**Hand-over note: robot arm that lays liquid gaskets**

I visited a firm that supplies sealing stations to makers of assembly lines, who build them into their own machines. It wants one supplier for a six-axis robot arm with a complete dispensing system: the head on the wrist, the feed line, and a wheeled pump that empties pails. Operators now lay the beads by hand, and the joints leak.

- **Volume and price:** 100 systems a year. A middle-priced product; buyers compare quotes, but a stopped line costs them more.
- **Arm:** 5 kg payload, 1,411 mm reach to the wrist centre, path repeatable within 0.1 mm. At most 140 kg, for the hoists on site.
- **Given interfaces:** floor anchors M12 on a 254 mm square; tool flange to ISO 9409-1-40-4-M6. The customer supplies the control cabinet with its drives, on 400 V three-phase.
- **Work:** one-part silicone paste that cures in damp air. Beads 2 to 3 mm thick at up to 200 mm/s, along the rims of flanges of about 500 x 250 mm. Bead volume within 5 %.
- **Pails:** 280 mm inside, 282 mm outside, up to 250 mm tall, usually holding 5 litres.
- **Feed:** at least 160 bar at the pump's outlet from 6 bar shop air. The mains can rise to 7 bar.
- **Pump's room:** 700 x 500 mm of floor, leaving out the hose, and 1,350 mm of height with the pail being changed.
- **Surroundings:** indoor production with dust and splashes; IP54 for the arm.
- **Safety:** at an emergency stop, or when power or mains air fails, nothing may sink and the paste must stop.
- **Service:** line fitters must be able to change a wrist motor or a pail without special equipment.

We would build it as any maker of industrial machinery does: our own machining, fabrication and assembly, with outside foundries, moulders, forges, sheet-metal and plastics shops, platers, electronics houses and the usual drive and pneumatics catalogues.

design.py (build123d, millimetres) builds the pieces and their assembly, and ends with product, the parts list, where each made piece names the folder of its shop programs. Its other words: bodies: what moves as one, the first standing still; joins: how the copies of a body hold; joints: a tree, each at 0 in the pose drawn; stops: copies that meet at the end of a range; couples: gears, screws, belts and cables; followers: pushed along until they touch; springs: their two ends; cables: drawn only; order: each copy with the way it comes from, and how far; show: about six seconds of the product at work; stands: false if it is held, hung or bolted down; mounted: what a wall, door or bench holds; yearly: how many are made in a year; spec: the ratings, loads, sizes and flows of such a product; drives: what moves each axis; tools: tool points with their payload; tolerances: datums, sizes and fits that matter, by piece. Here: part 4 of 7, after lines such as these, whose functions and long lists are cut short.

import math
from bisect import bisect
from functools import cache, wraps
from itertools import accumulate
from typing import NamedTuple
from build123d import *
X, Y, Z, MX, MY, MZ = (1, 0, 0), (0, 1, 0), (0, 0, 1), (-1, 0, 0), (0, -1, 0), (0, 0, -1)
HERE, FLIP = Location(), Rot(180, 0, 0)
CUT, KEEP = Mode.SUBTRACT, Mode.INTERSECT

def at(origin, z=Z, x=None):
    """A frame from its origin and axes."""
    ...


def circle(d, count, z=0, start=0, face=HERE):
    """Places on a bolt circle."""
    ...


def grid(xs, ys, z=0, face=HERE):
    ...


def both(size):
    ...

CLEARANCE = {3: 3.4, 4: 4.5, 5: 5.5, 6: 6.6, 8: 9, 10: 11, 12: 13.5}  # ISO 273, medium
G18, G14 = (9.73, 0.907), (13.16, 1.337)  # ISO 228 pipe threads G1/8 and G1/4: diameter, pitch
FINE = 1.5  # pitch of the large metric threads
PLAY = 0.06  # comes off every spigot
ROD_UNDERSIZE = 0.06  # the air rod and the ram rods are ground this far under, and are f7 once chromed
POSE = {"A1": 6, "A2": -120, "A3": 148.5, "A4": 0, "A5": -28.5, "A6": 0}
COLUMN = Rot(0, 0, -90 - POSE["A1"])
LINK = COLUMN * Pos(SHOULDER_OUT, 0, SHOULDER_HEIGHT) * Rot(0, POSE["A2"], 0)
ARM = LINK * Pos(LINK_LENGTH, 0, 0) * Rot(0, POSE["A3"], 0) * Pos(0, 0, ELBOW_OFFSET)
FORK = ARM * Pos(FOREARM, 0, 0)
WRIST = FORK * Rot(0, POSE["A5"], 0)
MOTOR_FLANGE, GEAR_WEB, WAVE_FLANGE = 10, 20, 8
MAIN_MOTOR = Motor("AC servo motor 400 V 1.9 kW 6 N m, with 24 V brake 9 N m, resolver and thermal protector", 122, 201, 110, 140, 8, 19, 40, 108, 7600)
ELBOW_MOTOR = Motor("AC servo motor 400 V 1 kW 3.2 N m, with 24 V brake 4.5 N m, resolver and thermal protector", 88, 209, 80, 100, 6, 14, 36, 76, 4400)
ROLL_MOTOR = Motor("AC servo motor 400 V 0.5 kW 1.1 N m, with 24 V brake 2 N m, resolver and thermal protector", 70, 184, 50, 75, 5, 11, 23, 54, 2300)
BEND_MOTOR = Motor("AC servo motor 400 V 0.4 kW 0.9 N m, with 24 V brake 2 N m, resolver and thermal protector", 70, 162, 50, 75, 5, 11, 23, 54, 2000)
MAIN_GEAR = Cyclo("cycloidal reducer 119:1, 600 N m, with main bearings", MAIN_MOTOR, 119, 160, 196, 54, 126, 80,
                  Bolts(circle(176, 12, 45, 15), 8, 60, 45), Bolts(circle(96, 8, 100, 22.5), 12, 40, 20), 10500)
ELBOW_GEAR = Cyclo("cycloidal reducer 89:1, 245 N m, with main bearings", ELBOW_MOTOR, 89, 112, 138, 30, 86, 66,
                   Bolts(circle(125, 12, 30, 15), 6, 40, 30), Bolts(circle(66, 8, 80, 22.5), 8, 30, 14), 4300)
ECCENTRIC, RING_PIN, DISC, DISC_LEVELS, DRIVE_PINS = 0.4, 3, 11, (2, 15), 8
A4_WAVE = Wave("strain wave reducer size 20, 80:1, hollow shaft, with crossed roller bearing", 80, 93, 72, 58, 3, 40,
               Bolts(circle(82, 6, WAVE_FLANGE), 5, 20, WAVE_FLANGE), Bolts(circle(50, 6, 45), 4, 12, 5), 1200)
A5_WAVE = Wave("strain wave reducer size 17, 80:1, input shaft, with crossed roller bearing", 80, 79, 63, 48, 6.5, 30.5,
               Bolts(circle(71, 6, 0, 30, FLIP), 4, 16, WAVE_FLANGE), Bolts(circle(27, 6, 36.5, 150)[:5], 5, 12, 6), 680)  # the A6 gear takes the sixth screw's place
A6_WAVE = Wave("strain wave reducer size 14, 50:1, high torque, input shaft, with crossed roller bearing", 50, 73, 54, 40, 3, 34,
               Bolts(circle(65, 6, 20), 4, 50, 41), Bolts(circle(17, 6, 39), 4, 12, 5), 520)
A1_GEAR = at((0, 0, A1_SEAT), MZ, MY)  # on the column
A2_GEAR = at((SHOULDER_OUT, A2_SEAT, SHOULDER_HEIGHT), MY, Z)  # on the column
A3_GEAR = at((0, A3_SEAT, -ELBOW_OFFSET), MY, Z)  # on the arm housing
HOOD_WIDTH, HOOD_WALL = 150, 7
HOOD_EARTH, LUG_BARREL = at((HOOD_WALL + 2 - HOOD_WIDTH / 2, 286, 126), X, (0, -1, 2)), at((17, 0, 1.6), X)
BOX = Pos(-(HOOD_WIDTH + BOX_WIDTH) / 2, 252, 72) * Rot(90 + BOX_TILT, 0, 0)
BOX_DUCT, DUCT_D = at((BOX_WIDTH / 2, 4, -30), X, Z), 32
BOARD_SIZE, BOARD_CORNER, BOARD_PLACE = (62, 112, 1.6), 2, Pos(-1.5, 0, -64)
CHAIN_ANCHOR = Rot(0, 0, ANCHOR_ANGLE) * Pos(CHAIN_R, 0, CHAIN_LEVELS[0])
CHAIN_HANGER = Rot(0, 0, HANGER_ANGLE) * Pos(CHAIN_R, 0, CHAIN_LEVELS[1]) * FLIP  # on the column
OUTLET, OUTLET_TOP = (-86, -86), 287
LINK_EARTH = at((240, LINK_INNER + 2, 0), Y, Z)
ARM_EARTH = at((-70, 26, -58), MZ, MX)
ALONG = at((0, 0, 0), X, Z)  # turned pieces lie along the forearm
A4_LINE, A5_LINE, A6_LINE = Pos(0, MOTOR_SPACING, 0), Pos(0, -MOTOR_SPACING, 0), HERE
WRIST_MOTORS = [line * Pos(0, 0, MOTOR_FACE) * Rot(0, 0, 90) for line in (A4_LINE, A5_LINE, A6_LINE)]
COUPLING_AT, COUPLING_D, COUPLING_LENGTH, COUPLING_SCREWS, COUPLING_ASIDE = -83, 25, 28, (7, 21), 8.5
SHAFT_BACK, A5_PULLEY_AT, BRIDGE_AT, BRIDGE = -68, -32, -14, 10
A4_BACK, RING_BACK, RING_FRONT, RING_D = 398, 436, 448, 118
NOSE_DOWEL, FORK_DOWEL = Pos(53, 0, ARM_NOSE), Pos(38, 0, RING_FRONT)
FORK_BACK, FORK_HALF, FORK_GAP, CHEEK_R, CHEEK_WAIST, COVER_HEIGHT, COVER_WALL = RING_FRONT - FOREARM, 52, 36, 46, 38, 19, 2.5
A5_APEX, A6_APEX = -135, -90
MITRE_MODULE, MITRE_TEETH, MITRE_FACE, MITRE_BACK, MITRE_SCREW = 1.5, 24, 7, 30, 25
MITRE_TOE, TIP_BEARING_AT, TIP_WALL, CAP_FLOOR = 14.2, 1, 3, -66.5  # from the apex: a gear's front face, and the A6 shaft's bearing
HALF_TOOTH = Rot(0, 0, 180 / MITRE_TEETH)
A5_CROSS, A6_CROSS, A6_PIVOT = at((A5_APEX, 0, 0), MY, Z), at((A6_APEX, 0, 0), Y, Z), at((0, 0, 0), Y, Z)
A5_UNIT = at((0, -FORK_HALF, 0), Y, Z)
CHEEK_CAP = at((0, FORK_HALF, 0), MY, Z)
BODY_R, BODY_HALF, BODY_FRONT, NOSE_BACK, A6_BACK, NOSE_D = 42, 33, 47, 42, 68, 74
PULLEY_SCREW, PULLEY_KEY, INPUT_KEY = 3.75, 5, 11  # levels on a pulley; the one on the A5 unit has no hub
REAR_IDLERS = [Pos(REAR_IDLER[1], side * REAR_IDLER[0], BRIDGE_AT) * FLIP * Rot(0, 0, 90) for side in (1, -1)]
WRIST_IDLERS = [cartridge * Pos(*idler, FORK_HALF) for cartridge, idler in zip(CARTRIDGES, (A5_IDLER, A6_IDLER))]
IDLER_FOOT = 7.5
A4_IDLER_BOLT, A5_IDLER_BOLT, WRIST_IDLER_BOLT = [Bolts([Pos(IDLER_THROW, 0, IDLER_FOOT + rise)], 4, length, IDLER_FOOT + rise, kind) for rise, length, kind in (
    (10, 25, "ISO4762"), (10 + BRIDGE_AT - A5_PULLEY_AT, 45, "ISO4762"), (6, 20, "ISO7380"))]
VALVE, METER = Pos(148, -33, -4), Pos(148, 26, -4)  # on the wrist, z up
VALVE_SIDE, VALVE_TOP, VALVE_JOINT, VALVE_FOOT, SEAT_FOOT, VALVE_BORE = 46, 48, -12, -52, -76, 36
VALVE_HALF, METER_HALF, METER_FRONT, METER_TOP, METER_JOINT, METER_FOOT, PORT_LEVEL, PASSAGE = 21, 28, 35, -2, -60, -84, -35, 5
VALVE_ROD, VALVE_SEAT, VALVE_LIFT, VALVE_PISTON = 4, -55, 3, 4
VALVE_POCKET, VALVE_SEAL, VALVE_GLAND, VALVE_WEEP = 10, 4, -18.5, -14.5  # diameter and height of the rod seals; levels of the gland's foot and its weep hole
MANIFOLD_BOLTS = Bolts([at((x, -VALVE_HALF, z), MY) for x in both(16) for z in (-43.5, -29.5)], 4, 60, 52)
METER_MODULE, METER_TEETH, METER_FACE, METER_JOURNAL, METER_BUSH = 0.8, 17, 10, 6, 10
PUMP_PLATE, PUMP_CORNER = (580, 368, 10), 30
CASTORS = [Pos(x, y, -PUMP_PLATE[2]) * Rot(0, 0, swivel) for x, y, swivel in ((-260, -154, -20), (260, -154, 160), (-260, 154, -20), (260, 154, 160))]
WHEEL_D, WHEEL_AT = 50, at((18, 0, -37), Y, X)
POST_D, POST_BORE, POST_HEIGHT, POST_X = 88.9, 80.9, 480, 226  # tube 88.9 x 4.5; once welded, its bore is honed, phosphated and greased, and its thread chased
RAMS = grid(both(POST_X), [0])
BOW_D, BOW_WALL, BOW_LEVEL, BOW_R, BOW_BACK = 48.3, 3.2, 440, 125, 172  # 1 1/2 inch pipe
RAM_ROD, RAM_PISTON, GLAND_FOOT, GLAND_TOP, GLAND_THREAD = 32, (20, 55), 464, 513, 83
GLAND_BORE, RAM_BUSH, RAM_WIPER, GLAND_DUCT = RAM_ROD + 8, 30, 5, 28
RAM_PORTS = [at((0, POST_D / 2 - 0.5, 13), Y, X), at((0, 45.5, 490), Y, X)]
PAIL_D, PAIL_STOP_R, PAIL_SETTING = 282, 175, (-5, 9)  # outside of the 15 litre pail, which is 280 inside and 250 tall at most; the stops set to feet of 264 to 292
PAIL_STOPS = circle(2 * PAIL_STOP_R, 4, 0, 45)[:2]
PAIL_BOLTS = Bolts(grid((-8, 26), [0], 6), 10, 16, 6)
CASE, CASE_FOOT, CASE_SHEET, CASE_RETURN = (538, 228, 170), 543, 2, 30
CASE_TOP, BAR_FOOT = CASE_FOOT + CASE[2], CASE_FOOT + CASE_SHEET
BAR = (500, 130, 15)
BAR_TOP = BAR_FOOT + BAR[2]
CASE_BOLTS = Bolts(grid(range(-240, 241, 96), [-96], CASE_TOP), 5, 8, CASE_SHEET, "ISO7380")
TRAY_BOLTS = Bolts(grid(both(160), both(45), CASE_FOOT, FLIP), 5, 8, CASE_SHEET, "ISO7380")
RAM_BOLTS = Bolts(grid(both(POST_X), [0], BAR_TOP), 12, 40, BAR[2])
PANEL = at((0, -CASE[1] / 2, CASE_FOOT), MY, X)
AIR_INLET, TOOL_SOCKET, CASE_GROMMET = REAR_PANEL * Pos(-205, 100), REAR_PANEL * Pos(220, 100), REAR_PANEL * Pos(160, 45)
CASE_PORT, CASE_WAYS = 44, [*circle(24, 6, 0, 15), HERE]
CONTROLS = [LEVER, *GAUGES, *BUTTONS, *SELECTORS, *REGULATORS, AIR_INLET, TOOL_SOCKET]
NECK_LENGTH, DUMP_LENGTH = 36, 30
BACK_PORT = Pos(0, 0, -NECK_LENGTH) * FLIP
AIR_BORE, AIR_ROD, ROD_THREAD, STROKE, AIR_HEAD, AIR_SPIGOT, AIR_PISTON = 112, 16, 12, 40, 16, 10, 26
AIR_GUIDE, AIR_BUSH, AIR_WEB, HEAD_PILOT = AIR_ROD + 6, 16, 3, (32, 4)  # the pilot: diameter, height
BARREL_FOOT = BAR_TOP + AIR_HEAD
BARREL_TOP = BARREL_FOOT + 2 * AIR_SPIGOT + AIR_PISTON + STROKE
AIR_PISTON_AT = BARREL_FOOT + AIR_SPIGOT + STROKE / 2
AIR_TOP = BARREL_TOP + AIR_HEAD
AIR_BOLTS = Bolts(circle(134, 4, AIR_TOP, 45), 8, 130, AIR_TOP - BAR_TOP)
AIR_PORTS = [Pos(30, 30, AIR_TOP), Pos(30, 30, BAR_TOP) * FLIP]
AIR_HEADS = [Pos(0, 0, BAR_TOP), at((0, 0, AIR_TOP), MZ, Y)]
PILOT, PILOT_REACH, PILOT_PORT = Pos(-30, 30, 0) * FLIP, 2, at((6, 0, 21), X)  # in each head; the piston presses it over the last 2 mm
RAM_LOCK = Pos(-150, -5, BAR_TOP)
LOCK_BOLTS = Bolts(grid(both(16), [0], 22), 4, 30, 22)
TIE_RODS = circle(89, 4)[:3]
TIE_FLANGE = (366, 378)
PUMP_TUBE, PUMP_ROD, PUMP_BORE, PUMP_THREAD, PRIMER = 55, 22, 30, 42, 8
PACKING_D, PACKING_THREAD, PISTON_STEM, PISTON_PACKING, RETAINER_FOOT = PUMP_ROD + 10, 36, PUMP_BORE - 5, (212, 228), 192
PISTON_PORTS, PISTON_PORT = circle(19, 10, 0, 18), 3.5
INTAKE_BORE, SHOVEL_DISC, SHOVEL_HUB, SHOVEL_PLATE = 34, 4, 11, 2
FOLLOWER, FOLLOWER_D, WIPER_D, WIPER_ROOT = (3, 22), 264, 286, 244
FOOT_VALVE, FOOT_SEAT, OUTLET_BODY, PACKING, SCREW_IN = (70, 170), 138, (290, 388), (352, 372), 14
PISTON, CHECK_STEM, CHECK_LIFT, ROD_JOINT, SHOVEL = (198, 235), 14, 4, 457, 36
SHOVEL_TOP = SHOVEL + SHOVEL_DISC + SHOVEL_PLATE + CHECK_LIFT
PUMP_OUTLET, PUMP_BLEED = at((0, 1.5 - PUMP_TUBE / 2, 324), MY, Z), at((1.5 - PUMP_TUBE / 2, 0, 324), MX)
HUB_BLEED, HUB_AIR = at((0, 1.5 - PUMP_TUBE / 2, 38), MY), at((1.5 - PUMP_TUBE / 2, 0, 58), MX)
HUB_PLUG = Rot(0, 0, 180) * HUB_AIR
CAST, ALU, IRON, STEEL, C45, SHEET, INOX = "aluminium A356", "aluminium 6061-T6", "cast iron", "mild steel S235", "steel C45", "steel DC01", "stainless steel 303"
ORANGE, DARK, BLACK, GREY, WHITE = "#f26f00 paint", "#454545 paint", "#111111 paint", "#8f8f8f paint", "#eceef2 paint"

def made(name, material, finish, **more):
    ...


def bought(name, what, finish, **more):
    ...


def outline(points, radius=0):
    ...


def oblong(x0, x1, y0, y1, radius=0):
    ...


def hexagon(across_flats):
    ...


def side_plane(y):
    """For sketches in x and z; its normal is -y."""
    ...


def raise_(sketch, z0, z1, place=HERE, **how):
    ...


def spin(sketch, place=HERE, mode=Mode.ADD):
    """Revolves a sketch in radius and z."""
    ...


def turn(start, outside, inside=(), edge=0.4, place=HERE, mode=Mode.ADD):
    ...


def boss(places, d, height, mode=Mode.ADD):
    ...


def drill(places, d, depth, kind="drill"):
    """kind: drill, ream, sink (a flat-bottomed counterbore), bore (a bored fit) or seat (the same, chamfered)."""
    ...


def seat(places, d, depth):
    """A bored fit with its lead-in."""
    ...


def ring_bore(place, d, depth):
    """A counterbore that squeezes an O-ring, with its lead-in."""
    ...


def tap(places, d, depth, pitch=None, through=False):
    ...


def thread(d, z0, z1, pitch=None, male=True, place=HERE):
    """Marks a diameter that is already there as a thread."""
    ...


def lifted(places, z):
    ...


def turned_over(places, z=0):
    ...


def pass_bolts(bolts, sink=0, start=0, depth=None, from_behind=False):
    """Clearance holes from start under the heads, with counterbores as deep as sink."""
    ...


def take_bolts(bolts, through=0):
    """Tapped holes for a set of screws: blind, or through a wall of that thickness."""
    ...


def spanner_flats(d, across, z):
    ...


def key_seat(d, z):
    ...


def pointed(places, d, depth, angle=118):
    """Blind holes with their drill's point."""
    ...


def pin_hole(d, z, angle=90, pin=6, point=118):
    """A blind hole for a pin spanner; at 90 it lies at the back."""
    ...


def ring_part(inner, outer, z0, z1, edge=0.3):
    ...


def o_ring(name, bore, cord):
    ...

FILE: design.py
def lip_seal(name, rod, outer, height, kind="rod seal"):
    return bought(name, f"{kind} {rod} x {outer} x {height}", "black rubber", material="rubber FKM")(lambda: ring_part(rod - 0.4, outer + 0.7, 0, height, 0.4))


make_valve_seal = lip_seal("Valve seal", VALVE_ROD, VALVE_POCKET, VALVE_SEAL, "250 bar rod seal")
make_meter_seal = lip_seal("Meter seal", METER_JOURNAL, 12, 4, "250 bar PTFE-faced rotary seal")
make_ram_seal = lip_seal("Ram seal", RAM_ROD, GLAND_BORE, 7)
make_ram_wiper = lip_seal("Ram wiper", RAM_ROD, GLAND_BORE, RAM_WIPER, "press-in rod wiper seal")
make_air_seal = lip_seal("Air seal", AIR_ROD, AIR_GUIDE, 5)
make_air_wiper = lip_seal("Air wiper", AIR_ROD, AIR_GUIDE, HEAD_PILOT[1], "press-in rod wiper seal")
make_cross_shaft_seal = lip_seal("Cross shaft seal", 10, 14, 3, "rotary shaft seal")
make_shaft_seal = lip_seal("Shaft seal", 8, 12, 3, "rotary shaft seal")
make_tube_seal = lip_seal("Tube seal", 15, 21, 3, "rotary shaft seal")
make_fork_ring = o_ring("Fork ring", 38.5, 1.5)
make_cartridge_ring = o_ring("Cartridge ring", 37.5, 1.5)
make_port_ring = o_ring("Port ring", 6, 1.5)
make_seat_ring = o_ring("Seat ring", 9, 1.5)
make_valve_ring = o_ring("Valve ring", VALVE_BORE - 3.5, 2)
make_ram_ring = o_ring("Ram ring", 74, 4)
make_air_ring = o_ring("Air ring", AIR_BORE - 7, 4)
make_meter_ring = o_ring("Meter ring", 32, 2)
make_joint_ring = o_ring("Joint ring", 39.5, 2)
make_gland_ring = o_ring("Gland ring", 80.5, 2)
make_rod_ring = o_ring("Rod ring", 13.5, 2)
make_shoulder_ring = o_ring("Shoulder ring", 118.5, 2)
make_elbow_ring = o_ring("Elbow ring", 88.5, 2)


# ---------------------------------------------------------------- pump frame and ram
@made("Pump plate", STEEL, GREY)
def make_pump_plate():
    length, width, thickness = PUMP_PLATE
    with BuildPart() as part:
        raise_(oblong(*both(length / 2), *both(width / 2), PUMP_CORNER), -thickness, 0)
        drill(lifted(CASTORS, thickness), CLEARANCE[10], thickness)
        take_bolts(PAIL_BOLTS.on(*PAIL_STOPS), through=thickness)
    return part.part


@made("Pail stop", STEEL, "zinc steel")
def make_pail_stop():
    """Once the first pail has centred itself on the follower, the stop is slid against it and tightened."""
    out, inward = PAIL_SETTING
    with BuildPart() as part:
        with BuildSketch():
            add(oblong(PAIL_D / 2 - PAIL_STOP_R, 48, -20, 20, 15))
            with Locations(*[(place.position.X + (out + inward) / 2, 0) for place in PAIL_BOLTS.places]):
                SlotCenterToCenter(inward - out, CLEARANCE[PAIL_BOLTS.d], mode=CUT)
        extrude(amount=PAIL_BOLTS.grip)
    return part.part

@made("Ram post", STEEL, GREY)
def make_ram_post():
    with BuildPart() as part:
        turn(0, [(POST_D, POST_HEIGHT)], [(POST_BORE, GLAND_FOOT - 2), (GLAND_THREAD, POST_HEIGHT - 3), (GLAND_THREAD + 1, POST_HEIGHT)])
        thread(GLAND_THREAD, GLAND_FOOT - 2, POST_HEIGHT - 3, male=False)
        drill(lifted(RAM_PORTS[:1], 0.5), 15, 0.5, "sink")
        tap(RAM_PORTS[:1], G18[0], 5, G18[1], through=True)
    return part.part


@made("Gusset", STEEL, GREY)
def make_gusset():
    with BuildPart() as part:
        extrude(side_plane(3) * outline([(POST_D / 2, 42), (78, 0), (136, 0), (136, 4), (POST_D / 2 + 3, 130), (POST_D / 2, 130)]), 6)
    return part.part


@made("Bow half", STEEL, GREY)
def make_bow_half():
    """Two of them, butt welded, tie the posts together behind the pump."""
    with BuildPart() as part:
        with BuildLine():
            FilletPolyline((-POST_X, 0), (-POST_X, BOW_BACK), (0, BOW_BACK), radius=BOW_R)
        with BuildSketch(Plane((-POST_X, 0, 0), x_dir=Z, z_dir=Y)):
            Circle(BOW_D / 2)
            Circle(BOW_D / 2 - BOW_WALL, mode=CUT)
        sweep()
        boss(lifted(RAMS[:1], -BOW_D), POST_D + 0.2, 2 * BOW_D, CUT)
    return part.part


@made("Ram gland", ALU, "polished aluminium")
def make_ram_gland():
    """From below: guide bush, rod seal, a web that clears the rod, and the wiper. The air passes beside the bush."""
    with BuildPart() as part:
        turn(GLAND_FOOT, [(GLAND_THREAD, POST_HEIGHT - 3), (GLAND_THREAD - 2.4, POST_HEIGHT), (93, GLAND_TOP - 10), (90, GLAND_TOP)],
             [(GLAND_BORE, GLAND_TOP - 11), (RAM_ROD + 0.6, GLAND_TOP - RAM_WIPER), (GLAND_BORE, GLAND_TOP)], 0.6)
        thread(GLAND_THREAD, GLAND_FOOT, POST_HEIGHT - 3)
        drill(lifted(RAM_PORTS[1:], 1), 15, 1, "sink")
        tap(RAM_PORTS[1:], G18[0], 8, G18[1])
        pointed(RAM_PORTS[1:], 6, 20, 140)
        pointed([Pos(0, GLAND_DUCT, GLAND_FOOT) * FLIP], 5, RAM_PORTS[1].position.Z - GLAND_FOOT)
        pin_hole(90, GLAND_TOP - 5, point=140)
    return part.part


@bought("Ram bush", "oil-filled sintered bush 32 x 40 x 30", "bronze", material="sintered bronze")
def make_ram_bush():
    return ring_part(RAM_ROD + 0.08, GLAND_BORE + 0.07, 0, RAM_BUSH, 0.5)


@made("Ram rod", C45, "chrome")
def make_ram_rod():
    with BuildPart() as part:
        turn(0, [(13, RAM_PISTON[0]), (16, RAM_PISTON[1] - 3), (13.6, RAM_PISTON[1]), (RAM_ROD - ROD_UNDERSIZE, BAR_FOOT)], edge=0.5)
        thread(16, RAM_PISTON[0], RAM_PISTON[1] - 3)
        spanner_flats(RAM_ROD, 30, CASE_FOOT - 7)
        tap([Pos(0, 0, BAR_FOOT)], RAM_BOLTS.d, 29)
    return part.part


@made("Ram piston", "acetal (POM)", "white plastic")
def make_ram_piston():
    (low, high), d = RAM_PISTON, POST_BORE - 0.4
    middle = (low + high) / 2
    with BuildPart() as part:
        turn(low, [(d, middle - 2.7), (74.1, middle + 2.7), (d, high)], edge=0.6)
        tap([Pos(0, 0, high)], 16, high - low, FINE, through=True)
        ring_bore(Pos(0, 0, high), 17, 3)
    return part.part


@made("Crossbar", "structural steel S355", "zinc steel")
def make_crossbar():
    with BuildPart() as part:
        raise_(oblong(*both(BAR[0] / 2), *both(BAR[1] / 2), 25), BAR_FOOT, BAR_TOP)
        seat([Pos(0, 0, BAR_TOP)], HEAD_PILOT[0], BAR[2] + 0.5)
        drill([AIR_PORTS[1] * FLIP, AIR_HEADS[0] * PILOT * FLIP], 20, BAR[2])
        take_bolts(LOCK_BOLTS.on(RAM_LOCK), through=BAR[2])
        pass_bolts(RAM_BOLTS)
        take_bolts(AIR_BOLTS, through=BAR[2])
        tap(lifted(TIE_RODS, BAR_TOP), 8, BAR[2], through=True)
        tap(turned_over(TRAY_BOLTS.places, CASE_FOOT - BAR_TOP), TRAY_BOLTS.d, BAR[2], through=True)
    return part.part


CASTOR = "swivel castor 50 mm with brake, M10 stem, 60 kg"


@bought("Castor stem", CASTOR, "zinc steel", grams=50)
def make_castor_stem():
    with BuildPart() as part:
        turn(-11, [(16, -9), (10, -4), (38, 0), (10, 24)])
        thread(10, 0, 24)
    return part.part


@bought("Castor fork", CASTOR, "zinc steel", grams=90)
def make_castor_fork():
    x, _, z = WHEEL_AT.position
    with BuildPart() as part:
        turn(-8.95, [(42, -4.05)], [(10.1, -4.05)])
        for y in (13, -11):
            extrude(side_plane(y) * outline([(-17, -6), (x - 5, z - 7), (x + 8, z - 7), (17, -6)], 2), 2)
        boss([WHEEL_AT * Pos(0, 0, -16)], 8, 32)
        for z0, z1 in ((-20, -14.5), (13, 17)):
            raise_(hexagon(12), z0, z1, WHEEL_AT)  # the axle's nut and head
        extrude(side_plane(-13) * outline([(x - 26, z - 1), (x, z - 7), (x + 22, z + 1), (x + 22, z + 4), (x, z + 6), (x - 26, z + 3)], 1), 1.5)
    return part.part


@bought("Castor wheel", CASTOR, "black rubber", material="TPU", grams=45)
def make_castor_wheel():
    with BuildPart() as part:
        turn(-10.9, [(16, -10), (WHEEL_D - 5, -7, WHEEL_D), (WHEEL_D, 7), (WHEEL_D, 10, WHEEL_D - 5), (16, 10.9)], [(8.1, 10.9)], 0)
    return part.part


# ---------------------------------------------------------------- control housing
def folded(points, radii):
    """Section of a bent sheet, from its outer corners (anticlockwise) and inside radii."""
    with BuildSketch() as sketch:
        with BuildLine() as line:
            Polyline(*points)
            for corner, radius in zip(points[1:], radii):
                fillet(line.vertices().sort_by_distance((*corner, 0))[0], radius + CASE_SHEET)
            offset(amount=CASE_SHEET, side=Side.LEFT)
        make_face()
    return sketch.sketch


TRAY_SECTION = [(CASE_RETURN - CASE[1] / 2, CASE_TOP - CASE_SHEET), (-CASE[1] / 2, CASE_TOP - CASE_SHEET), (-CASE[1] / 2, CASE_FOOT), (CASE[1] / 2, CASE_FOOT),
                (CASE[1] / 2, CASE_TOP - CASE_SHEET)]
HOOD_SECTION = [(CASE[0] / 2, CASE_FOOT), (CASE[0] / 2, CASE_TOP), (-CASE[0] / 2, CASE_TOP), (-CASE[0] / 2, CASE_FOOT)]
BEND_R = 3


@made("Control tray", SHEET, WHITE)
def make_control_tray():
    with BuildPart() as part:
        extrude(Plane.YZ * folded(TRAY_SECTION, [BEND_R] * 3), CASE[0] / 2 - CASE_SHEET - 0.3, both=True)
        with Locations(*grid(both(CASE[0] / 2), [0], CASE_TOP)):
            Box(12, 2 * CASE[1], 18, mode=CUT)
        drill(CONTROLS, 22.5, CASE_SHEET)
        drill([CASE_GROMMET], CASE_PORT, CASE_SHEET)
        drill([PANEL * Pos(-228, 31)], 13, CASE_SHEET)
        drill([PANEL * Pos(-228 + x, 31) for x in both(15)], 4.5, CASE_SHEET)
        drill(lifted(RAMS, BAR_FOOT), RAM_ROD + 4, CASE_SHEET)
        drill([Pos(0, 0, BAR_FOOT)], 110, CASE_SHEET)
        pass_bolts(TRAY_BOLTS)
        drill(lifted(CASE_BOLTS.places, -CASE_SHEET), 6.4, CASE_SHEET)
    return part.part


@bought("Clinch nut", "self-clinching nut M5, knurled shank", "zinc steel", grams=1)
def make_clinch_nut():
    with BuildPart() as part:
        turn(-3, [(9, 0), (6.46, 1.8)], edge=0.2)
        tap([Pos(0, 0, 1.8)], CASE_BOLTS.d, 4.8, through=True)
    return part.part


@made("Control cover", SHEET, WHITE)
def make_control_cover():
    end = at((-CASE[0] / 2, 0, CASE_FOOT), MX, MY)
    with BuildPart() as part:
        extrude(Plane.XZ * folded(HOOD_SECTION, [BEND_R] * 2), CASE[1] / 2, both=True)
        with Locations((0, -CASE[1] / 2, CASE_TOP)):
            Box(2 * CASE[0], 12, 14, mode=CUT)
        with BuildSketch(Plane(end)), Locations(*grid((-50, 36), (123, 137, 151))):
            SlotOverall(52, 5)
        extrude(amount=-CASE_SHEET, mode=CUT)
        drill([end * Pos(-92, 87)], 14, CASE_SHEET)
        drill([end * place for place in [*grid((-73, -21), (23, 73)), Pos(-47, 48), Pos(48, 108), Pos(59, 72)]], 5.5, CASE_SHEET)
        drill(grid((-224, -166), (-59, -17), CASE_TOP), 5.5, CASE_SHEET)
        drill(CASE_BOLTS.places, 6, CASE_SHEET)
    return part.part


def panel_neck():
    """The M22 barrel of a panel control."""
    turn(-NECK_LENGTH, [(19, -12), (22, 0)])
    thread(22, -12, 0)


@bought("Panel nut", "lock nut M22x1.5", "nickel", grams=10)
def make_panel_nut():
    with BuildPart() as part:
        raise_(hexagon(27), -CASE_SHEET - 5, -CASE_SHEET)
        tap([Pos(0, 0, -CASE_SHEET)], 22, 5, FINE, through=True)
    return part.part


RAM_VALVE, PUSH_VALVE = "rotary hand valve 4/3 with detents, 10 bar", "push-button valve 3/2, spring return, 10 bar"


@bought("Ram valve", RAM_VALVE, "nickel", grams=160)
def make_ram_valve():
    with BuildPart() as part:
        panel_neck()
        raise_(hexagon(38), 0, 7)
        boss([HERE], 10, 20)
    return part.part


@bought("Ram lever", RAM_VALVE, "#9a9a9a plastic", grams=60)
def make_ram_lever():
    with BuildPart() as part:
        turn(7.1, [(27, 30)], [(10.1, 20.1), (0, 30)], 1)
        boss([at((10, 0, 22), X)], 6, 70)
        with Locations((85, 0, 22)):
            Sphere(12)
    return part.part


@bought("Button valve", PUSH_VALVE, "chrome", grams=60)
def make_button_valve():
    with BuildPart() as part:
        panel_neck()
        turn(0, [(32, 8), (32, 11, 29)], [(0, 2), (24.1, 11)])
    return part.part


@bought("Red button", PUSH_VALVE, "#b02028 plastic", grams=5)
def make_red_button():
    with BuildPart() as part:
        turn(5, [(24, 12)], edge=0.8)
    return part.part


@bought("Selector valve", "toggle valve 3/2, 10 bar", "chrome", grams=70)
def make_selector_valve():
    with BuildPart() as part:
        panel_neck()
        turn(0, [(34, 7), (34, 10, 28), (20, 16, 15)])
        turn(0, [(9, 12), (6, 38)], edge=1, place=at((0, 0, 11), (0.15, -0.4, 1)))
    return part.part


@bought("Pressure gauge", "panel pressure gauge 40 mm, 0-10 bar", "white plastic", grams=60)
def make_pressure_gauge():
    with BuildPart() as part:
        panel_neck()
        turn(0, [(44, 5), (44, 7, 41)], [(0, 5), (37, 7)])
        with Locations(*[Rot(0, 0, -45 + 27 * k) * Pos(15, 0, 5) for k in range(11)]):
            Box(4, 0.6, 0.6, mode=CUT)
        raise_(outline([(-4, -1), (14, 0), (-4, 1)]), 5, 5.8, Rot(0, 0, 225))
    return part.part


@bought("Air regulator", "panel air regulator 0.5-7 bar", "black plastic", grams=120)
def make_air_regulator():
    with BuildPart() as part:
        panel_neck()
        turn(0, [(36, 8), (30, 34, 27)], edge=1)
    return part.part


@bought("Air inlet", "bulkhead shut-off valve M22x1.5 with filter and push-in port, 10 bar", "nickel", grams=110)
def make_air_inlet():
    with BuildPart() as part:
        panel_neck()
        raise_(hexagon(27), 0, 22)
        raise_(oblong(-4, 4, 12, 26, 2), 4, 18)
        boss([Pos(0, 0, 22)], 12, -12, CUT)
        tap([BACK_PORT], G18[0], 8, G18[1])
    return part.part


@bought("Dump valve", "3/2 safety exhaust valve G1/8 with soft start, solenoid 24 V 2 W, vents when off", "black plastic", grams=140)
def make_dump_valve():
    with BuildPart() as part:
        turn(-6, [(G18[0], 0)], [(6, 0)])
        raise_(oblong(-12, 12, -12, 12, 2), 0, DUMP_LENGTH)
        raise_(oblong(-10, 10, -42, -12, 2), 4, DUMP_LENGTH - 4)
        thread(G18[0], -6, 0, G18[1])
    return part.part


@bought("Ram lock", "twin pilot-operated check valve with throttles, push-in ports, 10 bar", "aluminium", grams=80)
def make_ram_lock():
    """Holds the ram where it stands when the air is let off."""
    with BuildPart() as part:
        raise_(oblong(-21, 21, -15, 15, 2), 0, LOCK_BOLTS.grip)
        pass_bolts(LOCK_BOLTS)
    return part.part


@bought("Tool socket", "keyed circular connector M22, 19 poles, 60 V 10 A, tool drive, signals and air stop", "nickel", grams=50)
def make_tool_socket():
    with BuildPart() as part:
        panel_neck()
        turn(0, [(28, 3), (22, 16)], [(0, 4), (18, 16)])
        raise_(oblong(7, 10, -1, 1), 4, 14)  # key
    return part.part


def air_fitting(tee):
    with BuildPart() as part:
        turn(-5, [(G18[0], 0), (11, FITTING)])
        raise_(hexagon(12), 0, 4)
        if tee:
            boss([TEE_BRANCH], 9, -10)
        boss([Pos(0, 0, FITTING)], 4, -FITTING - 5, CUT)
        thread(G18[0], -5, 0, G18[1])
    return part.part


FITTING, TEE_BRANCH = 14, at((10, 0, 9), X)
make_air_fitting = bought("Air fitting", "push-in fitting G1/8 for 6 mm tube", "nickel", grams=12)(lambda: air_fitting(False))
make_air_tee = bought("Air tee", "push-in run tee G1/8 for 6 mm tube", "nickel", grams=14)(lambda: air_fitting(True))


@bought("Bleed valve", "bleed valve G1/8, 280 bar", "stainless steel", grams=30)
def make_bleed_valve():
    with BuildPart() as part:
        turn(-8, [(G18[0], 0), (11, 26)])
        raise_(hexagon(13), 0, 14)
        thread(G18[0], -8, 0, G18[1])
    return part.part


@bought("Follower check valve", "non-return valve G1/8 with flush poppet and push-in port for 6 mm tube, 10 bar", "stainless steel", grams=16)
def make_follower_check_valve():
    """Passes air under the follower, and keeps the paste out of the tube."""
    with BuildPart() as part:
        turn(-8, [(G18[0], 0), (11, FITTING)], [(0, 4), (4, FITTING)])
        raise_(hexagon(12), 0, 4)
        thread(G18[0], -8, 0, G18[1])
    return part.part


@bought("Hub plug", "socket blanking plug G1/8 with seal", "stainless steel", grams=10)
def make_hub_plug():
    with BuildPart() as part:
        turn(-8, [(G18[0], 0), (12, 8)])
        raise_(hexagon(5), 3, 8, mode=CUT)
        thread(G18[0], -8, 0, G18[1])
    return part.part


# ---------------------------------------------------------------- air motor
def air_head(bore=(), pilot=()):
    """Flange from z = 0, then the spigot with its O-ring groove."""
    d, middle = AIR_BORE - 0.1, AIR_HEAD + AIR_SPIGOT / 2
    turn(-HEAD_PILOT[1] if pilot else 0, [*pilot, (150, AIR_HEAD), (d, middle - 2.7), (AIR_BORE - 6.8, middle + 2.7), (d, AIR_HEAD + AIR_SPIGOT)], bore)
    drill(turned_over(AIR_BOLTS.places, -AIR_TOP), CLEARANCE[AIR_BOLTS.d], AIR_HEAD)
    ports = [AIR_PORTS[1] * Pos(0, 0, BAR_TOP), PILOT]
    tap(ports, G18[0], 8, G18[1])
    drill(ports, 6, AIR_HEAD + AIR_SPIGOT)


@made("Lower air head", ALU, "aluminium")
def make_lower_air_head():
    """Its pilot centres the motor in the crossbar. From below: wiper, guide bush, rod seal, and a web that clears the rod."""
    top = AIR_HEAD + AIR_SPIGOT
    with BuildPart() as part:
        air_head([(AIR_GUIDE, top - AIR_WEB), (AIR_ROD + 0.6, top)], [(HEAD_PILOT[0] - PLAY, 0)])
    return part.part


@bought("Air bush", "oil-filled sintered bush 16 x 22 x 16", "bronze", material="sintered bronze")
def make_air_bush():
    return ring_part(AIR_ROD + 0.08, AIR_GUIDE + 0.06, 0, AIR_BUSH)


@made("Upper air head", ALU, "aluminium")
def make_upper_air_head():
    with BuildPart() as part:
        air_head()
    return part.part


@made("Air barrel", ALU, "aluminium")
def make_air_barrel():
    return ring_part(AIR_BORE, AIR_BORE + 8, BARREL_FOOT, BARREL_TOP, 1)


@made("Air piston", ALU, "aluminium")
def make_air_piston():
    d, middle, top = AIR_BORE - 0.2, AIR_PISTON_AT + AIR_PISTON / 2, AIR_PISTON_AT + AIR_PISTON
    with BuildPart() as part:
        turn(AIR_PISTON_AT, [(d, middle - 2.7), (AIR_BORE - 6.8, middle + 2.7), (d, top)])
        tap([Pos(0, 0, AIR_PISTON_AT) * FLIP], ROD_THREAD, 18)
    return part.part


@made("Air rod", INOX, "chrome")
def make_air_rod():
    top = AIR_PISTON_AT + 15
    with BuildPart() as part:
        turn(ROD_JOINT, [(ROD_THREAD, ROD_JOINT + 27), (AIR_ROD - ROD_UNDERSIZE, AIR_PISTON_AT), (9.4, AIR_PISTON_AT + 3), (ROD_THREAD, top)], edge=0.5)
        thread(ROD_THREAD, ROD_JOINT, ROD_JOINT + 23)
        thread(ROD_THREAD, AIR_PISTON_AT + 3, top)
        spanner_flats(AIR_ROD, 14, ROD_JOINT + 36)
    return part.part


@bought("Reversing valve", "detented 5/2 air valve with two bleed pilots and silencer, G1/8 banjo", "aluminium", grams=210)
def make_reversing_valve():
    with BuildPart() as part:
        turn(-6, [(G18[0], 0)], [(6, 0)])
        raise_(oblong(-70, 10, -22, 10, 3), 0, 26)
        boss([at((-70, -6, 13), MX)], 16, 26)
        thread(G18[0], -6, 0, G18[1])
    return part.part


PILOT_VALVE = "screw-in pilot poppet valve 2/2, G1/8, plunger with spring return, 10 bar"


@bought("Pilot valve", PILOT_VALVE, "brass", grams=25)
def make_pilot_valve():
    """At the end of a stroke it vents one pilot of the reversing valve; in mid-stroke the pump stalls against the paste."""
    with BuildPart() as part:
        turn(0.5 - AIR_HEAD - AIR_SPIGOT, [(5.8, -6), (G18[0], 0), (12, 26)], [(3.06, -10), (0, 26)], 0.3)
        raise_(hexagon(13), 0, 8)
        thread(G18[0], -6, 0, G18[1])
    return part.part


@bought("Pilot plunger", PILOT_VALVE, "stainless steel", grams=1)
def make_pilot_plunger():
    with BuildPart() as part:
        turn(-PILOT_REACH - AIR_HEAD - AIR_SPIGOT, [(3, -13)])
    return part.part


# ---------------------------------------------------------------- shovel pump
@made("Rod coupling", INOX, "stainless steel")
def make_rod_coupling():
    with BuildPart() as part:
        raise_(hexagon(22), ROD_JOINT - 14, ROD_JOINT + 14)
        tap([Pos(0, 0, ROD_JOINT + 14)], ROD_THREAD, 28, through=True)
    return part.part


def thin_nut(d, across_flats, height):
    with BuildPart() as part:
        extrude(hexagon(across_flats), height)
        boss([HERE], d, height, CUT)
    return part.part


make_coupling_nut = bought("Coupling nut", "ISO4035 M12", "stainless steel")(lambda: thin_nut(ROD_THREAD, 18, 6))


@made("Tie rod", INOX, "stainless steel")
def make_tie_rod():
    low, high = TIE_FLANGE[0] - 12, BAR_FOOT + 13
    with BuildPart() as part:
        turn(low, [(8, TIE_FLANGE[1]), (12, BAR_FOOT), (6.2, BAR_FOOT + 2.5), (8, high)])
        thread(8, low, TIE_FLANGE[0] + 4)
        thread(8, BAR_FOOT + 2.5, high)
        spanner_flats(12, 10, BAR_FOOT - 10)
    return part.part


@made("Tie flange", "stainless steel 304", "stainless steel")
def make_tie_flange():
    """Fitted to the tie rods' shanks and to the outlet body, it centres the pump under the motor."""
    with BuildPart() as part:
        with BuildSketch(Plane.XY.offset(TIE_FLANGE[0])):
            Circle(34)
            add([place * oblong(-20, 11, -11, 11, 8) for place in TIE_RODS])
        extrude(amount=TIE_FLANGE[1] - TIE_FLANGE[0])
        seat([Pos(0, 0, TIE_FLANGE[1])], 48 + PLAY, 12.5)
        drill(lifted(TIE_RODS, TIE_FLANGE[1]), 8.1, 12)
    return part.part


@made("Ring nut", INOX, "stainless steel")
def make_ring_nut():
    with BuildPart() as part:
        turn(TIE_FLANGE[1], [(64, OUTLET_BODY[1])], [(48, OUTLET_BODY[1])], 0.8)
        thread(48, TIE_FLANGE[1], OUTLET_BODY[1], male=False)
        pin_hole(64, TIE_FLANGE[1] + 5, -90)
    return part.part


def side_port(place, size, depth):
    drill(lifted([place], 1.5), size[0] + 11, 1.5, "sink")
    tap([place], size[0], depth, size[1], through=True)


@made("Outlet body", INOX, "stainless steel")
def make_outlet_body():
    low, high = OUTLET_BODY
    with BuildPart() as part:
        turn(low, [(PUMP_TUBE, TIE_FLANGE[0]), (48, high)],
             [(PUMP_THREAD + 1, low + 3), (PUMP_THREAD, low + SCREW_IN), (PUMP_THREAD - FINE, low + SCREW_IN + 3), (30, PACKING[0] - 8), (PUMP_ROD + 0.2, PACKING[0]),
              (PACKING_D, PACKING[1] - 3), (PACKING_THREAD - FINE, PACKING[1]), (PACKING_THREAD, high)])
        thread(PUMP_THREAD, low + 3, low + SCREW_IN, male=False)
        thread(PACKING_THREAD, PACKING[1], high, male=False)
        thread(48, TIE_FLANGE[1] - 3, high)
        side_port(PUMP_OUTLET, G14, 13)
        side_port(PUMP_BLEED, G18, 13)
        pin_hole(PUMP_TUBE, PACKING[0] - 4, point=140)
    return part.part


@bought("Throat packing", "V-packing stack 22 x 32 x 16, fabric-reinforced FKM, 280 bar", "black rubber", material="rubber FKM")
def make_throat_packing():
    return ring_part(PUMP_ROD - 0.7, PACKING_D + 0.7, PACKING[0], PACKING[0] + 16)


@made("Packing nut", INOX, "polished stainless steel")
def make_packing_nut():
    top = OUTLET_BODY[1]
    with BuildPart() as part:
        turn(PACKING[0] + 16, [(PACKING_D - 0.2, PACKING[1] + 2), (PACKING_THREAD, top - 1), (PACKING_THREAD - 2.4, top + 2), (44, top + 22)],
             [(PUMP_ROD + 0.2, top + 8), (37, top + 22)])
        thread(PACKING_THREAD, PACKING[1] + 2, top - 1)
        for angle in both(90):
            pin_hole(44, top + 13, angle)
    return part.part


@made("Pump cylinder", INOX, "stainless steel")
def make_pump_cylinder():
    low, high = FOOT_VALVE[1], OUTLET_BODY[0]
    with BuildPart() as part:
        turn(low - SCREW_IN, [(PUMP_THREAD, low - 3), (PUMP_THREAD - 2.4, low), (PUMP_TUBE, high), (PUMP_THREAD - 2.4, high + 3), (PUMP_THREAD, high + SCREW_IN - 2)],
             [(PUMP_BORE, high + SCREW_IN - 2)], 0.5)
        thread(PUMP_THREAD, low - SCREW_IN, low - 3)
        thread(PUMP_THREAD, high + 3, high + SCREW_IN - 2)
        pin_hole(PUMP_TUBE, high - 12)
    return part.part


@made("Foot valve housing", INOX, "polished stainless steel")
def make_foot_valve_housing():
    low, high = FOOT_VALVE
    with BuildPart() as part:
        turn(low, [(51, low + 12), (57, low + 20, 63), (63, high)],
             [(PUMP_THREAD + 1, low + 3), (PUMP_THREAD, low + SCREW_IN), (PUMP_THREAD - FINE, low + SCREW_IN + 3), (34, FOOT_SEAT - 12), (16, FOOT_SEAT), (36, high - SCREW_IN - 4),
              (PUMP_THREAD - FINE, high - SCREW_IN - 2), (PUMP_THREAD, high - 3), (PUMP_THREAD + 1, high)])
        thread(PUMP_THREAD, low + 3, low + SCREW_IN, male=False)
        thread(PUMP_THREAD, high - SCREW_IN - 2, high - 3, male=False)
        pin_hole(63, FOOT_SEAT - 6)
    return part.part


@made("Foot check", "phosphor bronze", "bronze")
def make_foot_check():
    """Lifts from its seat on the upstroke until it meets the cylinder; the paste then passes its holes."""
    top = FOOT_VALVE[1] - SCREW_IN - CHECK_LIFT
    with BuildPart() as part:
        turn(FOOT_SEAT, [(34, top)], [(PRIMER + 0.1, top)])
        drill(circle(23, 8, top, 22.5), 4.5, top - FOOT_SEAT)
    return part.part


@made("Intake tube", INOX, "stainless steel")
def make_intake_tube():
    low, high = FOLLOWER[1], FOOT_VALVE[0]
    with BuildPart() as part:
        turn(low - SCREW_IN, [(PUMP_THREAD, low - 3), (PUMP_THREAD - 2.4, low), (PUMP_TUBE - 0.2, high), (PUMP_THREAD - 2.4, high + 3), (PUMP_THREAD, high + SCREW_IN - 2)],
             [(INTAKE_BORE, high + SCREW_IN - 2)], 0.5)
        thread(PUMP_THREAD, low - SCREW_IN, low - 3)
        thread(PUMP_THREAD, high + 3, high + SCREW_IN - 2)
        for place in (HUB_BLEED, HUB_AIR, HUB_PLUG):
            side_port(place, G18, 11)
        pin_hole(PUMP_TUBE - 0.2, (low + high) / 2, point=140)
    return part.part


@made("Follower plate", ALU, "polished aluminium")
def make_follower_plate():
    low, high = FOLLOWER
    with BuildPart() as part:
        turn(low, [(FOLLOWER_D - 8, low + 3), (WIPER_ROOT, high - 4), (FOLLOWER_D, high)], [(PUMP_THREAD + 8, low + 4, PUMP_THREAD), (PUMP_THREAD, high - 3), (PUMP_THREAD + 1, high)])
        thread(PUMP_THREAD, low + 4, high - 3, male=False)
    return part.part


@bought("Wiper ring", "follower wiper ring for 280 mm pails", "black rubber", material="rubber EPDM")
def make_wiper_ring():
    with BuildSketch() as section:
        add(oblong(WIPER_ROOT / 2, WIPER_D / 2, FOLLOWER[0] + 3, FOLLOWER[1] - 4))
        fillet(section.vertices().group_by(Axis.X)[-1], 5.5)
    with BuildPart() as part:
        spin(section.sketch)
    return part.part


@made("Pump rod", "stainless steel 420", "polished stainless steel")
def make_pump_rod():
    """Induction hardened and ground where it runs in the throat packing; its threads stay soft."""
    top, shoulder = PISTON[1], PISTON[1] + 4 + CHECK_LIFT
    with BuildPart() as part:
        turn(top - 15, [(ROD_THREAD, top - 2.5), (10.4, top), (CHECK_STEM, shoulder), (PUMP_ROD, ROD_JOINT - 30), (ROD_THREAD, ROD_JOINT)], edge=0.3)
        thread(ROD_THREAD, top - 15, top - 2.5, 1)
        thread(ROD_THREAD, ROD_JOINT - 17, ROD_JOINT)
        spanner_flats(PUMP_ROD, 19, ROD_JOINT - 38)
    return part.part


@made("Pump piston", "phosphor bronze", "bronze")
def make_pump_piston():
    """The packing slides onto its stem from below. Round its nose the paste passes from the retainer's holes to its own."""
    low, high = PISTON
    with BuildPart() as part:
        turn(low, [(CHECK_STEM, low + 3), (PISTON_STEM - 1, low + 5, PISTON_STEM), (PISTON_STEM, PISTON_PACKING[1]), (PUMP_BORE - 0.1, high)], edge=0.3)
        tap([Pos(0, 0, high)], ROD_THREAD, 17, 1)
        tap([Pos(0, 0, low) * FLIP], PRIMER, 10)
        drill(lifted(PISTON_PORTS, high), PISTON_PORT, high - low - 3)
    return part.part


@made("Piston retainer", "phosphor bronze", "bronze")
def make_piston_retainer():
    """A nut on the primer rod draws it against the piston's nose; its skirt then shuts the packing in, and backs it with 4.5 kN at 210 bar."""
    with BuildPart() as part:
        turn(RETAINER_FOOT, [(PUMP_BORE - 0.1, PISTON_PACKING[0])], [(PRIMER + 0.4, PISTON[0]), (PISTON_STEM + 0.05, PISTON_PACKING[0])], 0.3)
        drill(turned_over(PISTON_PORTS, RETAINER_FOOT), PISTON_PORT, PISTON[0] - RETAINER_FOOT)
    return part.part


@bought("Piston packing", "V-packing stack 25 x 30 x 16 with header and back-up rings, fabric-reinforced FKM, 280 bar", "black rubber", material="rubber FKM")
def make_piston_packing():
    return ring_part(PISTON_STEM - 0.1, PUMP_BORE + 0.7, *PISTON_PACKING)


@made("Piston check", INOX, "stainless steel")
def make_piston_check():
    """Shuts the piston's holes on the upstroke."""
    return ring_part(CHECK_STEM + 0.1, 25.5, PISTON[1], PISTON[1] + 4)


@made("Primer rod", INOX, "stainless steel")
def make_primer_rod():
    with BuildPart() as part:
        turn(SHOVEL - 11, [(PRIMER, PISTON[0] + 8)], edge=0.6)
        thread(PRIMER, SHOVEL - 11, SHOVEL_TOP + 5)
        thread(PRIMER, RETAINER_FOOT - 13, PISTON[0] + 8)
        spanner_flats(PRIMER, 7, 75)
    return part.part


@made("Shovel", INOX, "stainless steel")
def make_shovel():
    """Sinks through the paste with its holes open; going up, its plate shuts them and it lifts a charge to the foot check."""
    with BuildPart() as part:
        turn(SHOVEL, [(INTAKE_BORE - 1, SHOVEL + SHOVEL_DISC), (SHOVEL_HUB, SHOVEL_TOP)], edge=0.3)
        tap([Pos(0, 0, SHOVEL_TOP)], PRIMER, SHOVEL_TOP - SHOVEL, through=True)
        drill(circle(20, 6, SHOVEL, face=FLIP), 7, SHOVEL_DISC)
    return part.part


@made("Shovel plate", "stainless steel 304", "stainless steel")
def make_shovel_plate():
    return ring_part(SHOVEL_HUB + 0.3, 28.5, SHOVEL + SHOVEL_DISC, SHOVEL + SHOVEL_DISC + SHOVEL_PLATE, 0)


make_shovel_nut = bought("Shovel nut", "ISO4035 M8", "stainless steel")(lambda: thin_nut(PRIMER, 13, 4))


# ---------------------------------------------------------------- places
AXIAL, NOSE = ARM * ALONG, WRIST * ALONG
GEAR = {"A1": COLUMN * A1_GEAR, "A2": COLUMN * A2_GEAR, "A3": ARM * A3_GEAR, "A4": AXIAL * Pos(0, 0, A4_BACK), "A5": FORK * A5_UNIT, "A6": NOSE * Pos(0, 0, A6_BACK)}
REDUCER = {"A1": MAIN_GEAR, "A2": MAIN_GEAR, "A3": ELBOW_GEAR, "A4": A4_WAVE, "A5": A5_WAVE, "A6": A6_WAVE}
TURNED = {"A1": -POSE["A1"], "A2": -POSE["A2"], "A3": POSE["A3"]}  # each carrier against its case
CARRIER = {a: GEAR[a] * Rot(0, 0, angle) for a, angle in TURNED.items()}
CRANK = {a: GEAR[a] * Rot(0, 0, -REDUCER[a].ratio * angle) for a, angle in TURNED.items()}
DISCS = {a: [CRANK[a] * Rot(0, 0, 180 * k) * Pos(ECCENTRIC, 0, z) * Rot(0, 0, (REDUCER[a].ratio + 1) * angle) for k, z in enumerate(DISC_LEVELS)] for a, angle in TURNED.items()}
MOTOR = {a: GEAR[a] * Pos(0, 0, -GEAR_WEB) for a in TURNED} | {a: AXIAL * place for a, place in zip(("A4", "A5", "A6"), WRIST_MOTORS)}
ROTOR = {a: CRANK[a] * Pos(0, 0, -GEAR_WEB) for a in TURNED} | {a: MOTOR[a] * Rot(0, 0, -90) for a in ("A4", "A5", "A6")}
SERVO = {"A1": MAIN_MOTOR, "A2": MAIN_MOTOR, "A3": ELBOW_MOTOR, "A4": ROLL_MOTOR, "A5": BEND_MOTOR, "A6": ROLL_MOTOR}
MAIN_MOTORS, ROLL_MOTORS = [MOTOR["A1"], MOTOR["A2"]], [MOTOR["A4"], MOTOR["A6"]]
MAIN_GEARS = [GEAR["A1"], GEAR["A2"]]
LINES = [AXIAL * line for line in (A4_LINE, A5_LINE, A6_LINE)]
COUPLINGS = [line * Pos(0, 0, COUPLING_AT) * Rot(0, 0, angle) for line, angle in zip(LINES, (0, 180, 90))]  # screws toward the key holes
A4_PULLEYS, A5_PULLEYS = turned_over([LINES[0], AXIAL], BRIDGE_AT), turned_over([LINES[1], AXIAL], A5_PULLEY_AT)
CROSS_SHAFTS = [FORK * A5_CROSS * HALF_TOOTH, FORK * A6_CROSS * HALF_TOOTH, WRIST * A6_PIVOT * HALF_TOOTH]
A5_PINION, A6_PINION = FORK * at((A5_APEX, 0, 0), MX, Z), FORK * at((A6_APEX, 0, 0), MX, Z)
WRIST_PULLEYS, INPUT_PULLEY = lifted(CROSS_SHAFTS, FORK_HALF), GEAR["A5"] * FLIP
REAR_HUBS = list(zip(A4_PULLEYS + A5_PULLEYS, (8, 20, 8, 15)))  # place, shaft
GEAR_HUBS = [*[(place, 8) for place in [*CROSS_SHAFTS, NOSE]], (A5_PINION, 15), (A6_PINION, 6)]

KEYS = [*[place * key_seat(d, MITRE_SCREW) for place, d in GEAR_HUBS], *[place * key_seat(8, PULLEY_KEY) for place in WRIST_PULLEYS],
        INPUT_PULLEY * key_seat(8, INPUT_KEY), *[place * key_seat(d, PULLEY_KEY) for place, d in REAR_HUBS]]
REAR_ROLLERS = [AXIAL * place * Pos(0, 0, bolt.grip - z) for place, bolt in zip(REAR_IDLERS, (A4_IDLER_BOLT, A5_IDLER_BOLT)) for z in (10, 5)]
WRIST_ROLLERS = [FORK * place * Pos(0, 0, IDLER_FOOT) for place in WRIST_IDLERS]
SMALL_BEARINGS = [shaft * Pos(0, 0, z) for shaft in CROSS_SHAFTS for z in (MITRE_BACK, FORK_HALF - 5)]
SHAFT_BEARINGS = lifted(LINES[:2], BRIDGE_AT) + [NOSE * Pos(0, 0, NOSE_BACK)]
TUBE_BEARINGS = [A5_PINION * Pos(0, 0, MITRE_BACK), AXIAL * Pos(0, 0, A5_PULLEY_AT)]
TIP_BEARING, REAR_BEARING, PIVOT_BEARING = A6_PINION * Pos(0, 0, TIP_BEARING_AT), AXIAL * Pos(0, 0, BRIDGE_AT), FORK * CHEEK_CAP * Pos(0, 0, 2)
HOUSING_DOWELS = [AXIAL * place for place in lifted([NOSE_DOWEL, FORK_DOWEL], -9)]
CHAIN_ENDS = [CHAIN_ANCHOR, COLUMN * CHAIN_HANGER]
EARTH = [HOOD_EARTH, LINK * LINK_EARTH, ARM * ARM_EARTH]
GLANDS = [BOX * BOX_DUCT * Pos(0, 0, HOOD_WALL), COLUMN * Pos(*OUTLET, OUTLET_TOP - 2)]
BOARD = BOX * BOARD_PLACE
GUN, DOSER = WRIST * VALVE, WRIST * METER
PORT_RINGS = [GUN * at((0, y, PORT_LEVEL), Y) for y in (VALVE_HALF + 0.6, MANIFOLD_BOLTS.grip - VALVE_HALF - 0.6)] + [GUN * Pos(0, 0, SEAT_FOOT + 1)]
AIR_TEES = [RAMS[0] * port for port in RAM_PORTS]
AIR_FITTINGS = [RAMS[1] * port for port in RAM_PORTS] + [AIR_PORTS[1]]
PILOTS = [head * PILOT * Rot(0, 0, angle) for head, angle in zip(AIR_HEADS, (-90, 90))]
DUMP_VALVE = AIR_INLET * BACK_PORT
AIR_RINGS = [Pos(0, 0, z) for z in (BARREL_FOOT + AIR_SPIGOT / 2, BARREL_TOP - AIR_SPIGOT / 2, AIR_PISTON_AT + AIR_PISTON / 2)]
JOINT_RINGS = [Pos(0, 0, z) for z in (OUTLET_BODY[0] + 1.5, FOOT_VALVE[1] - 1.5, FOOT_VALVE[0] + 1.5, FOLLOWER[1] - 1.5)]  # in the threads' undercuts
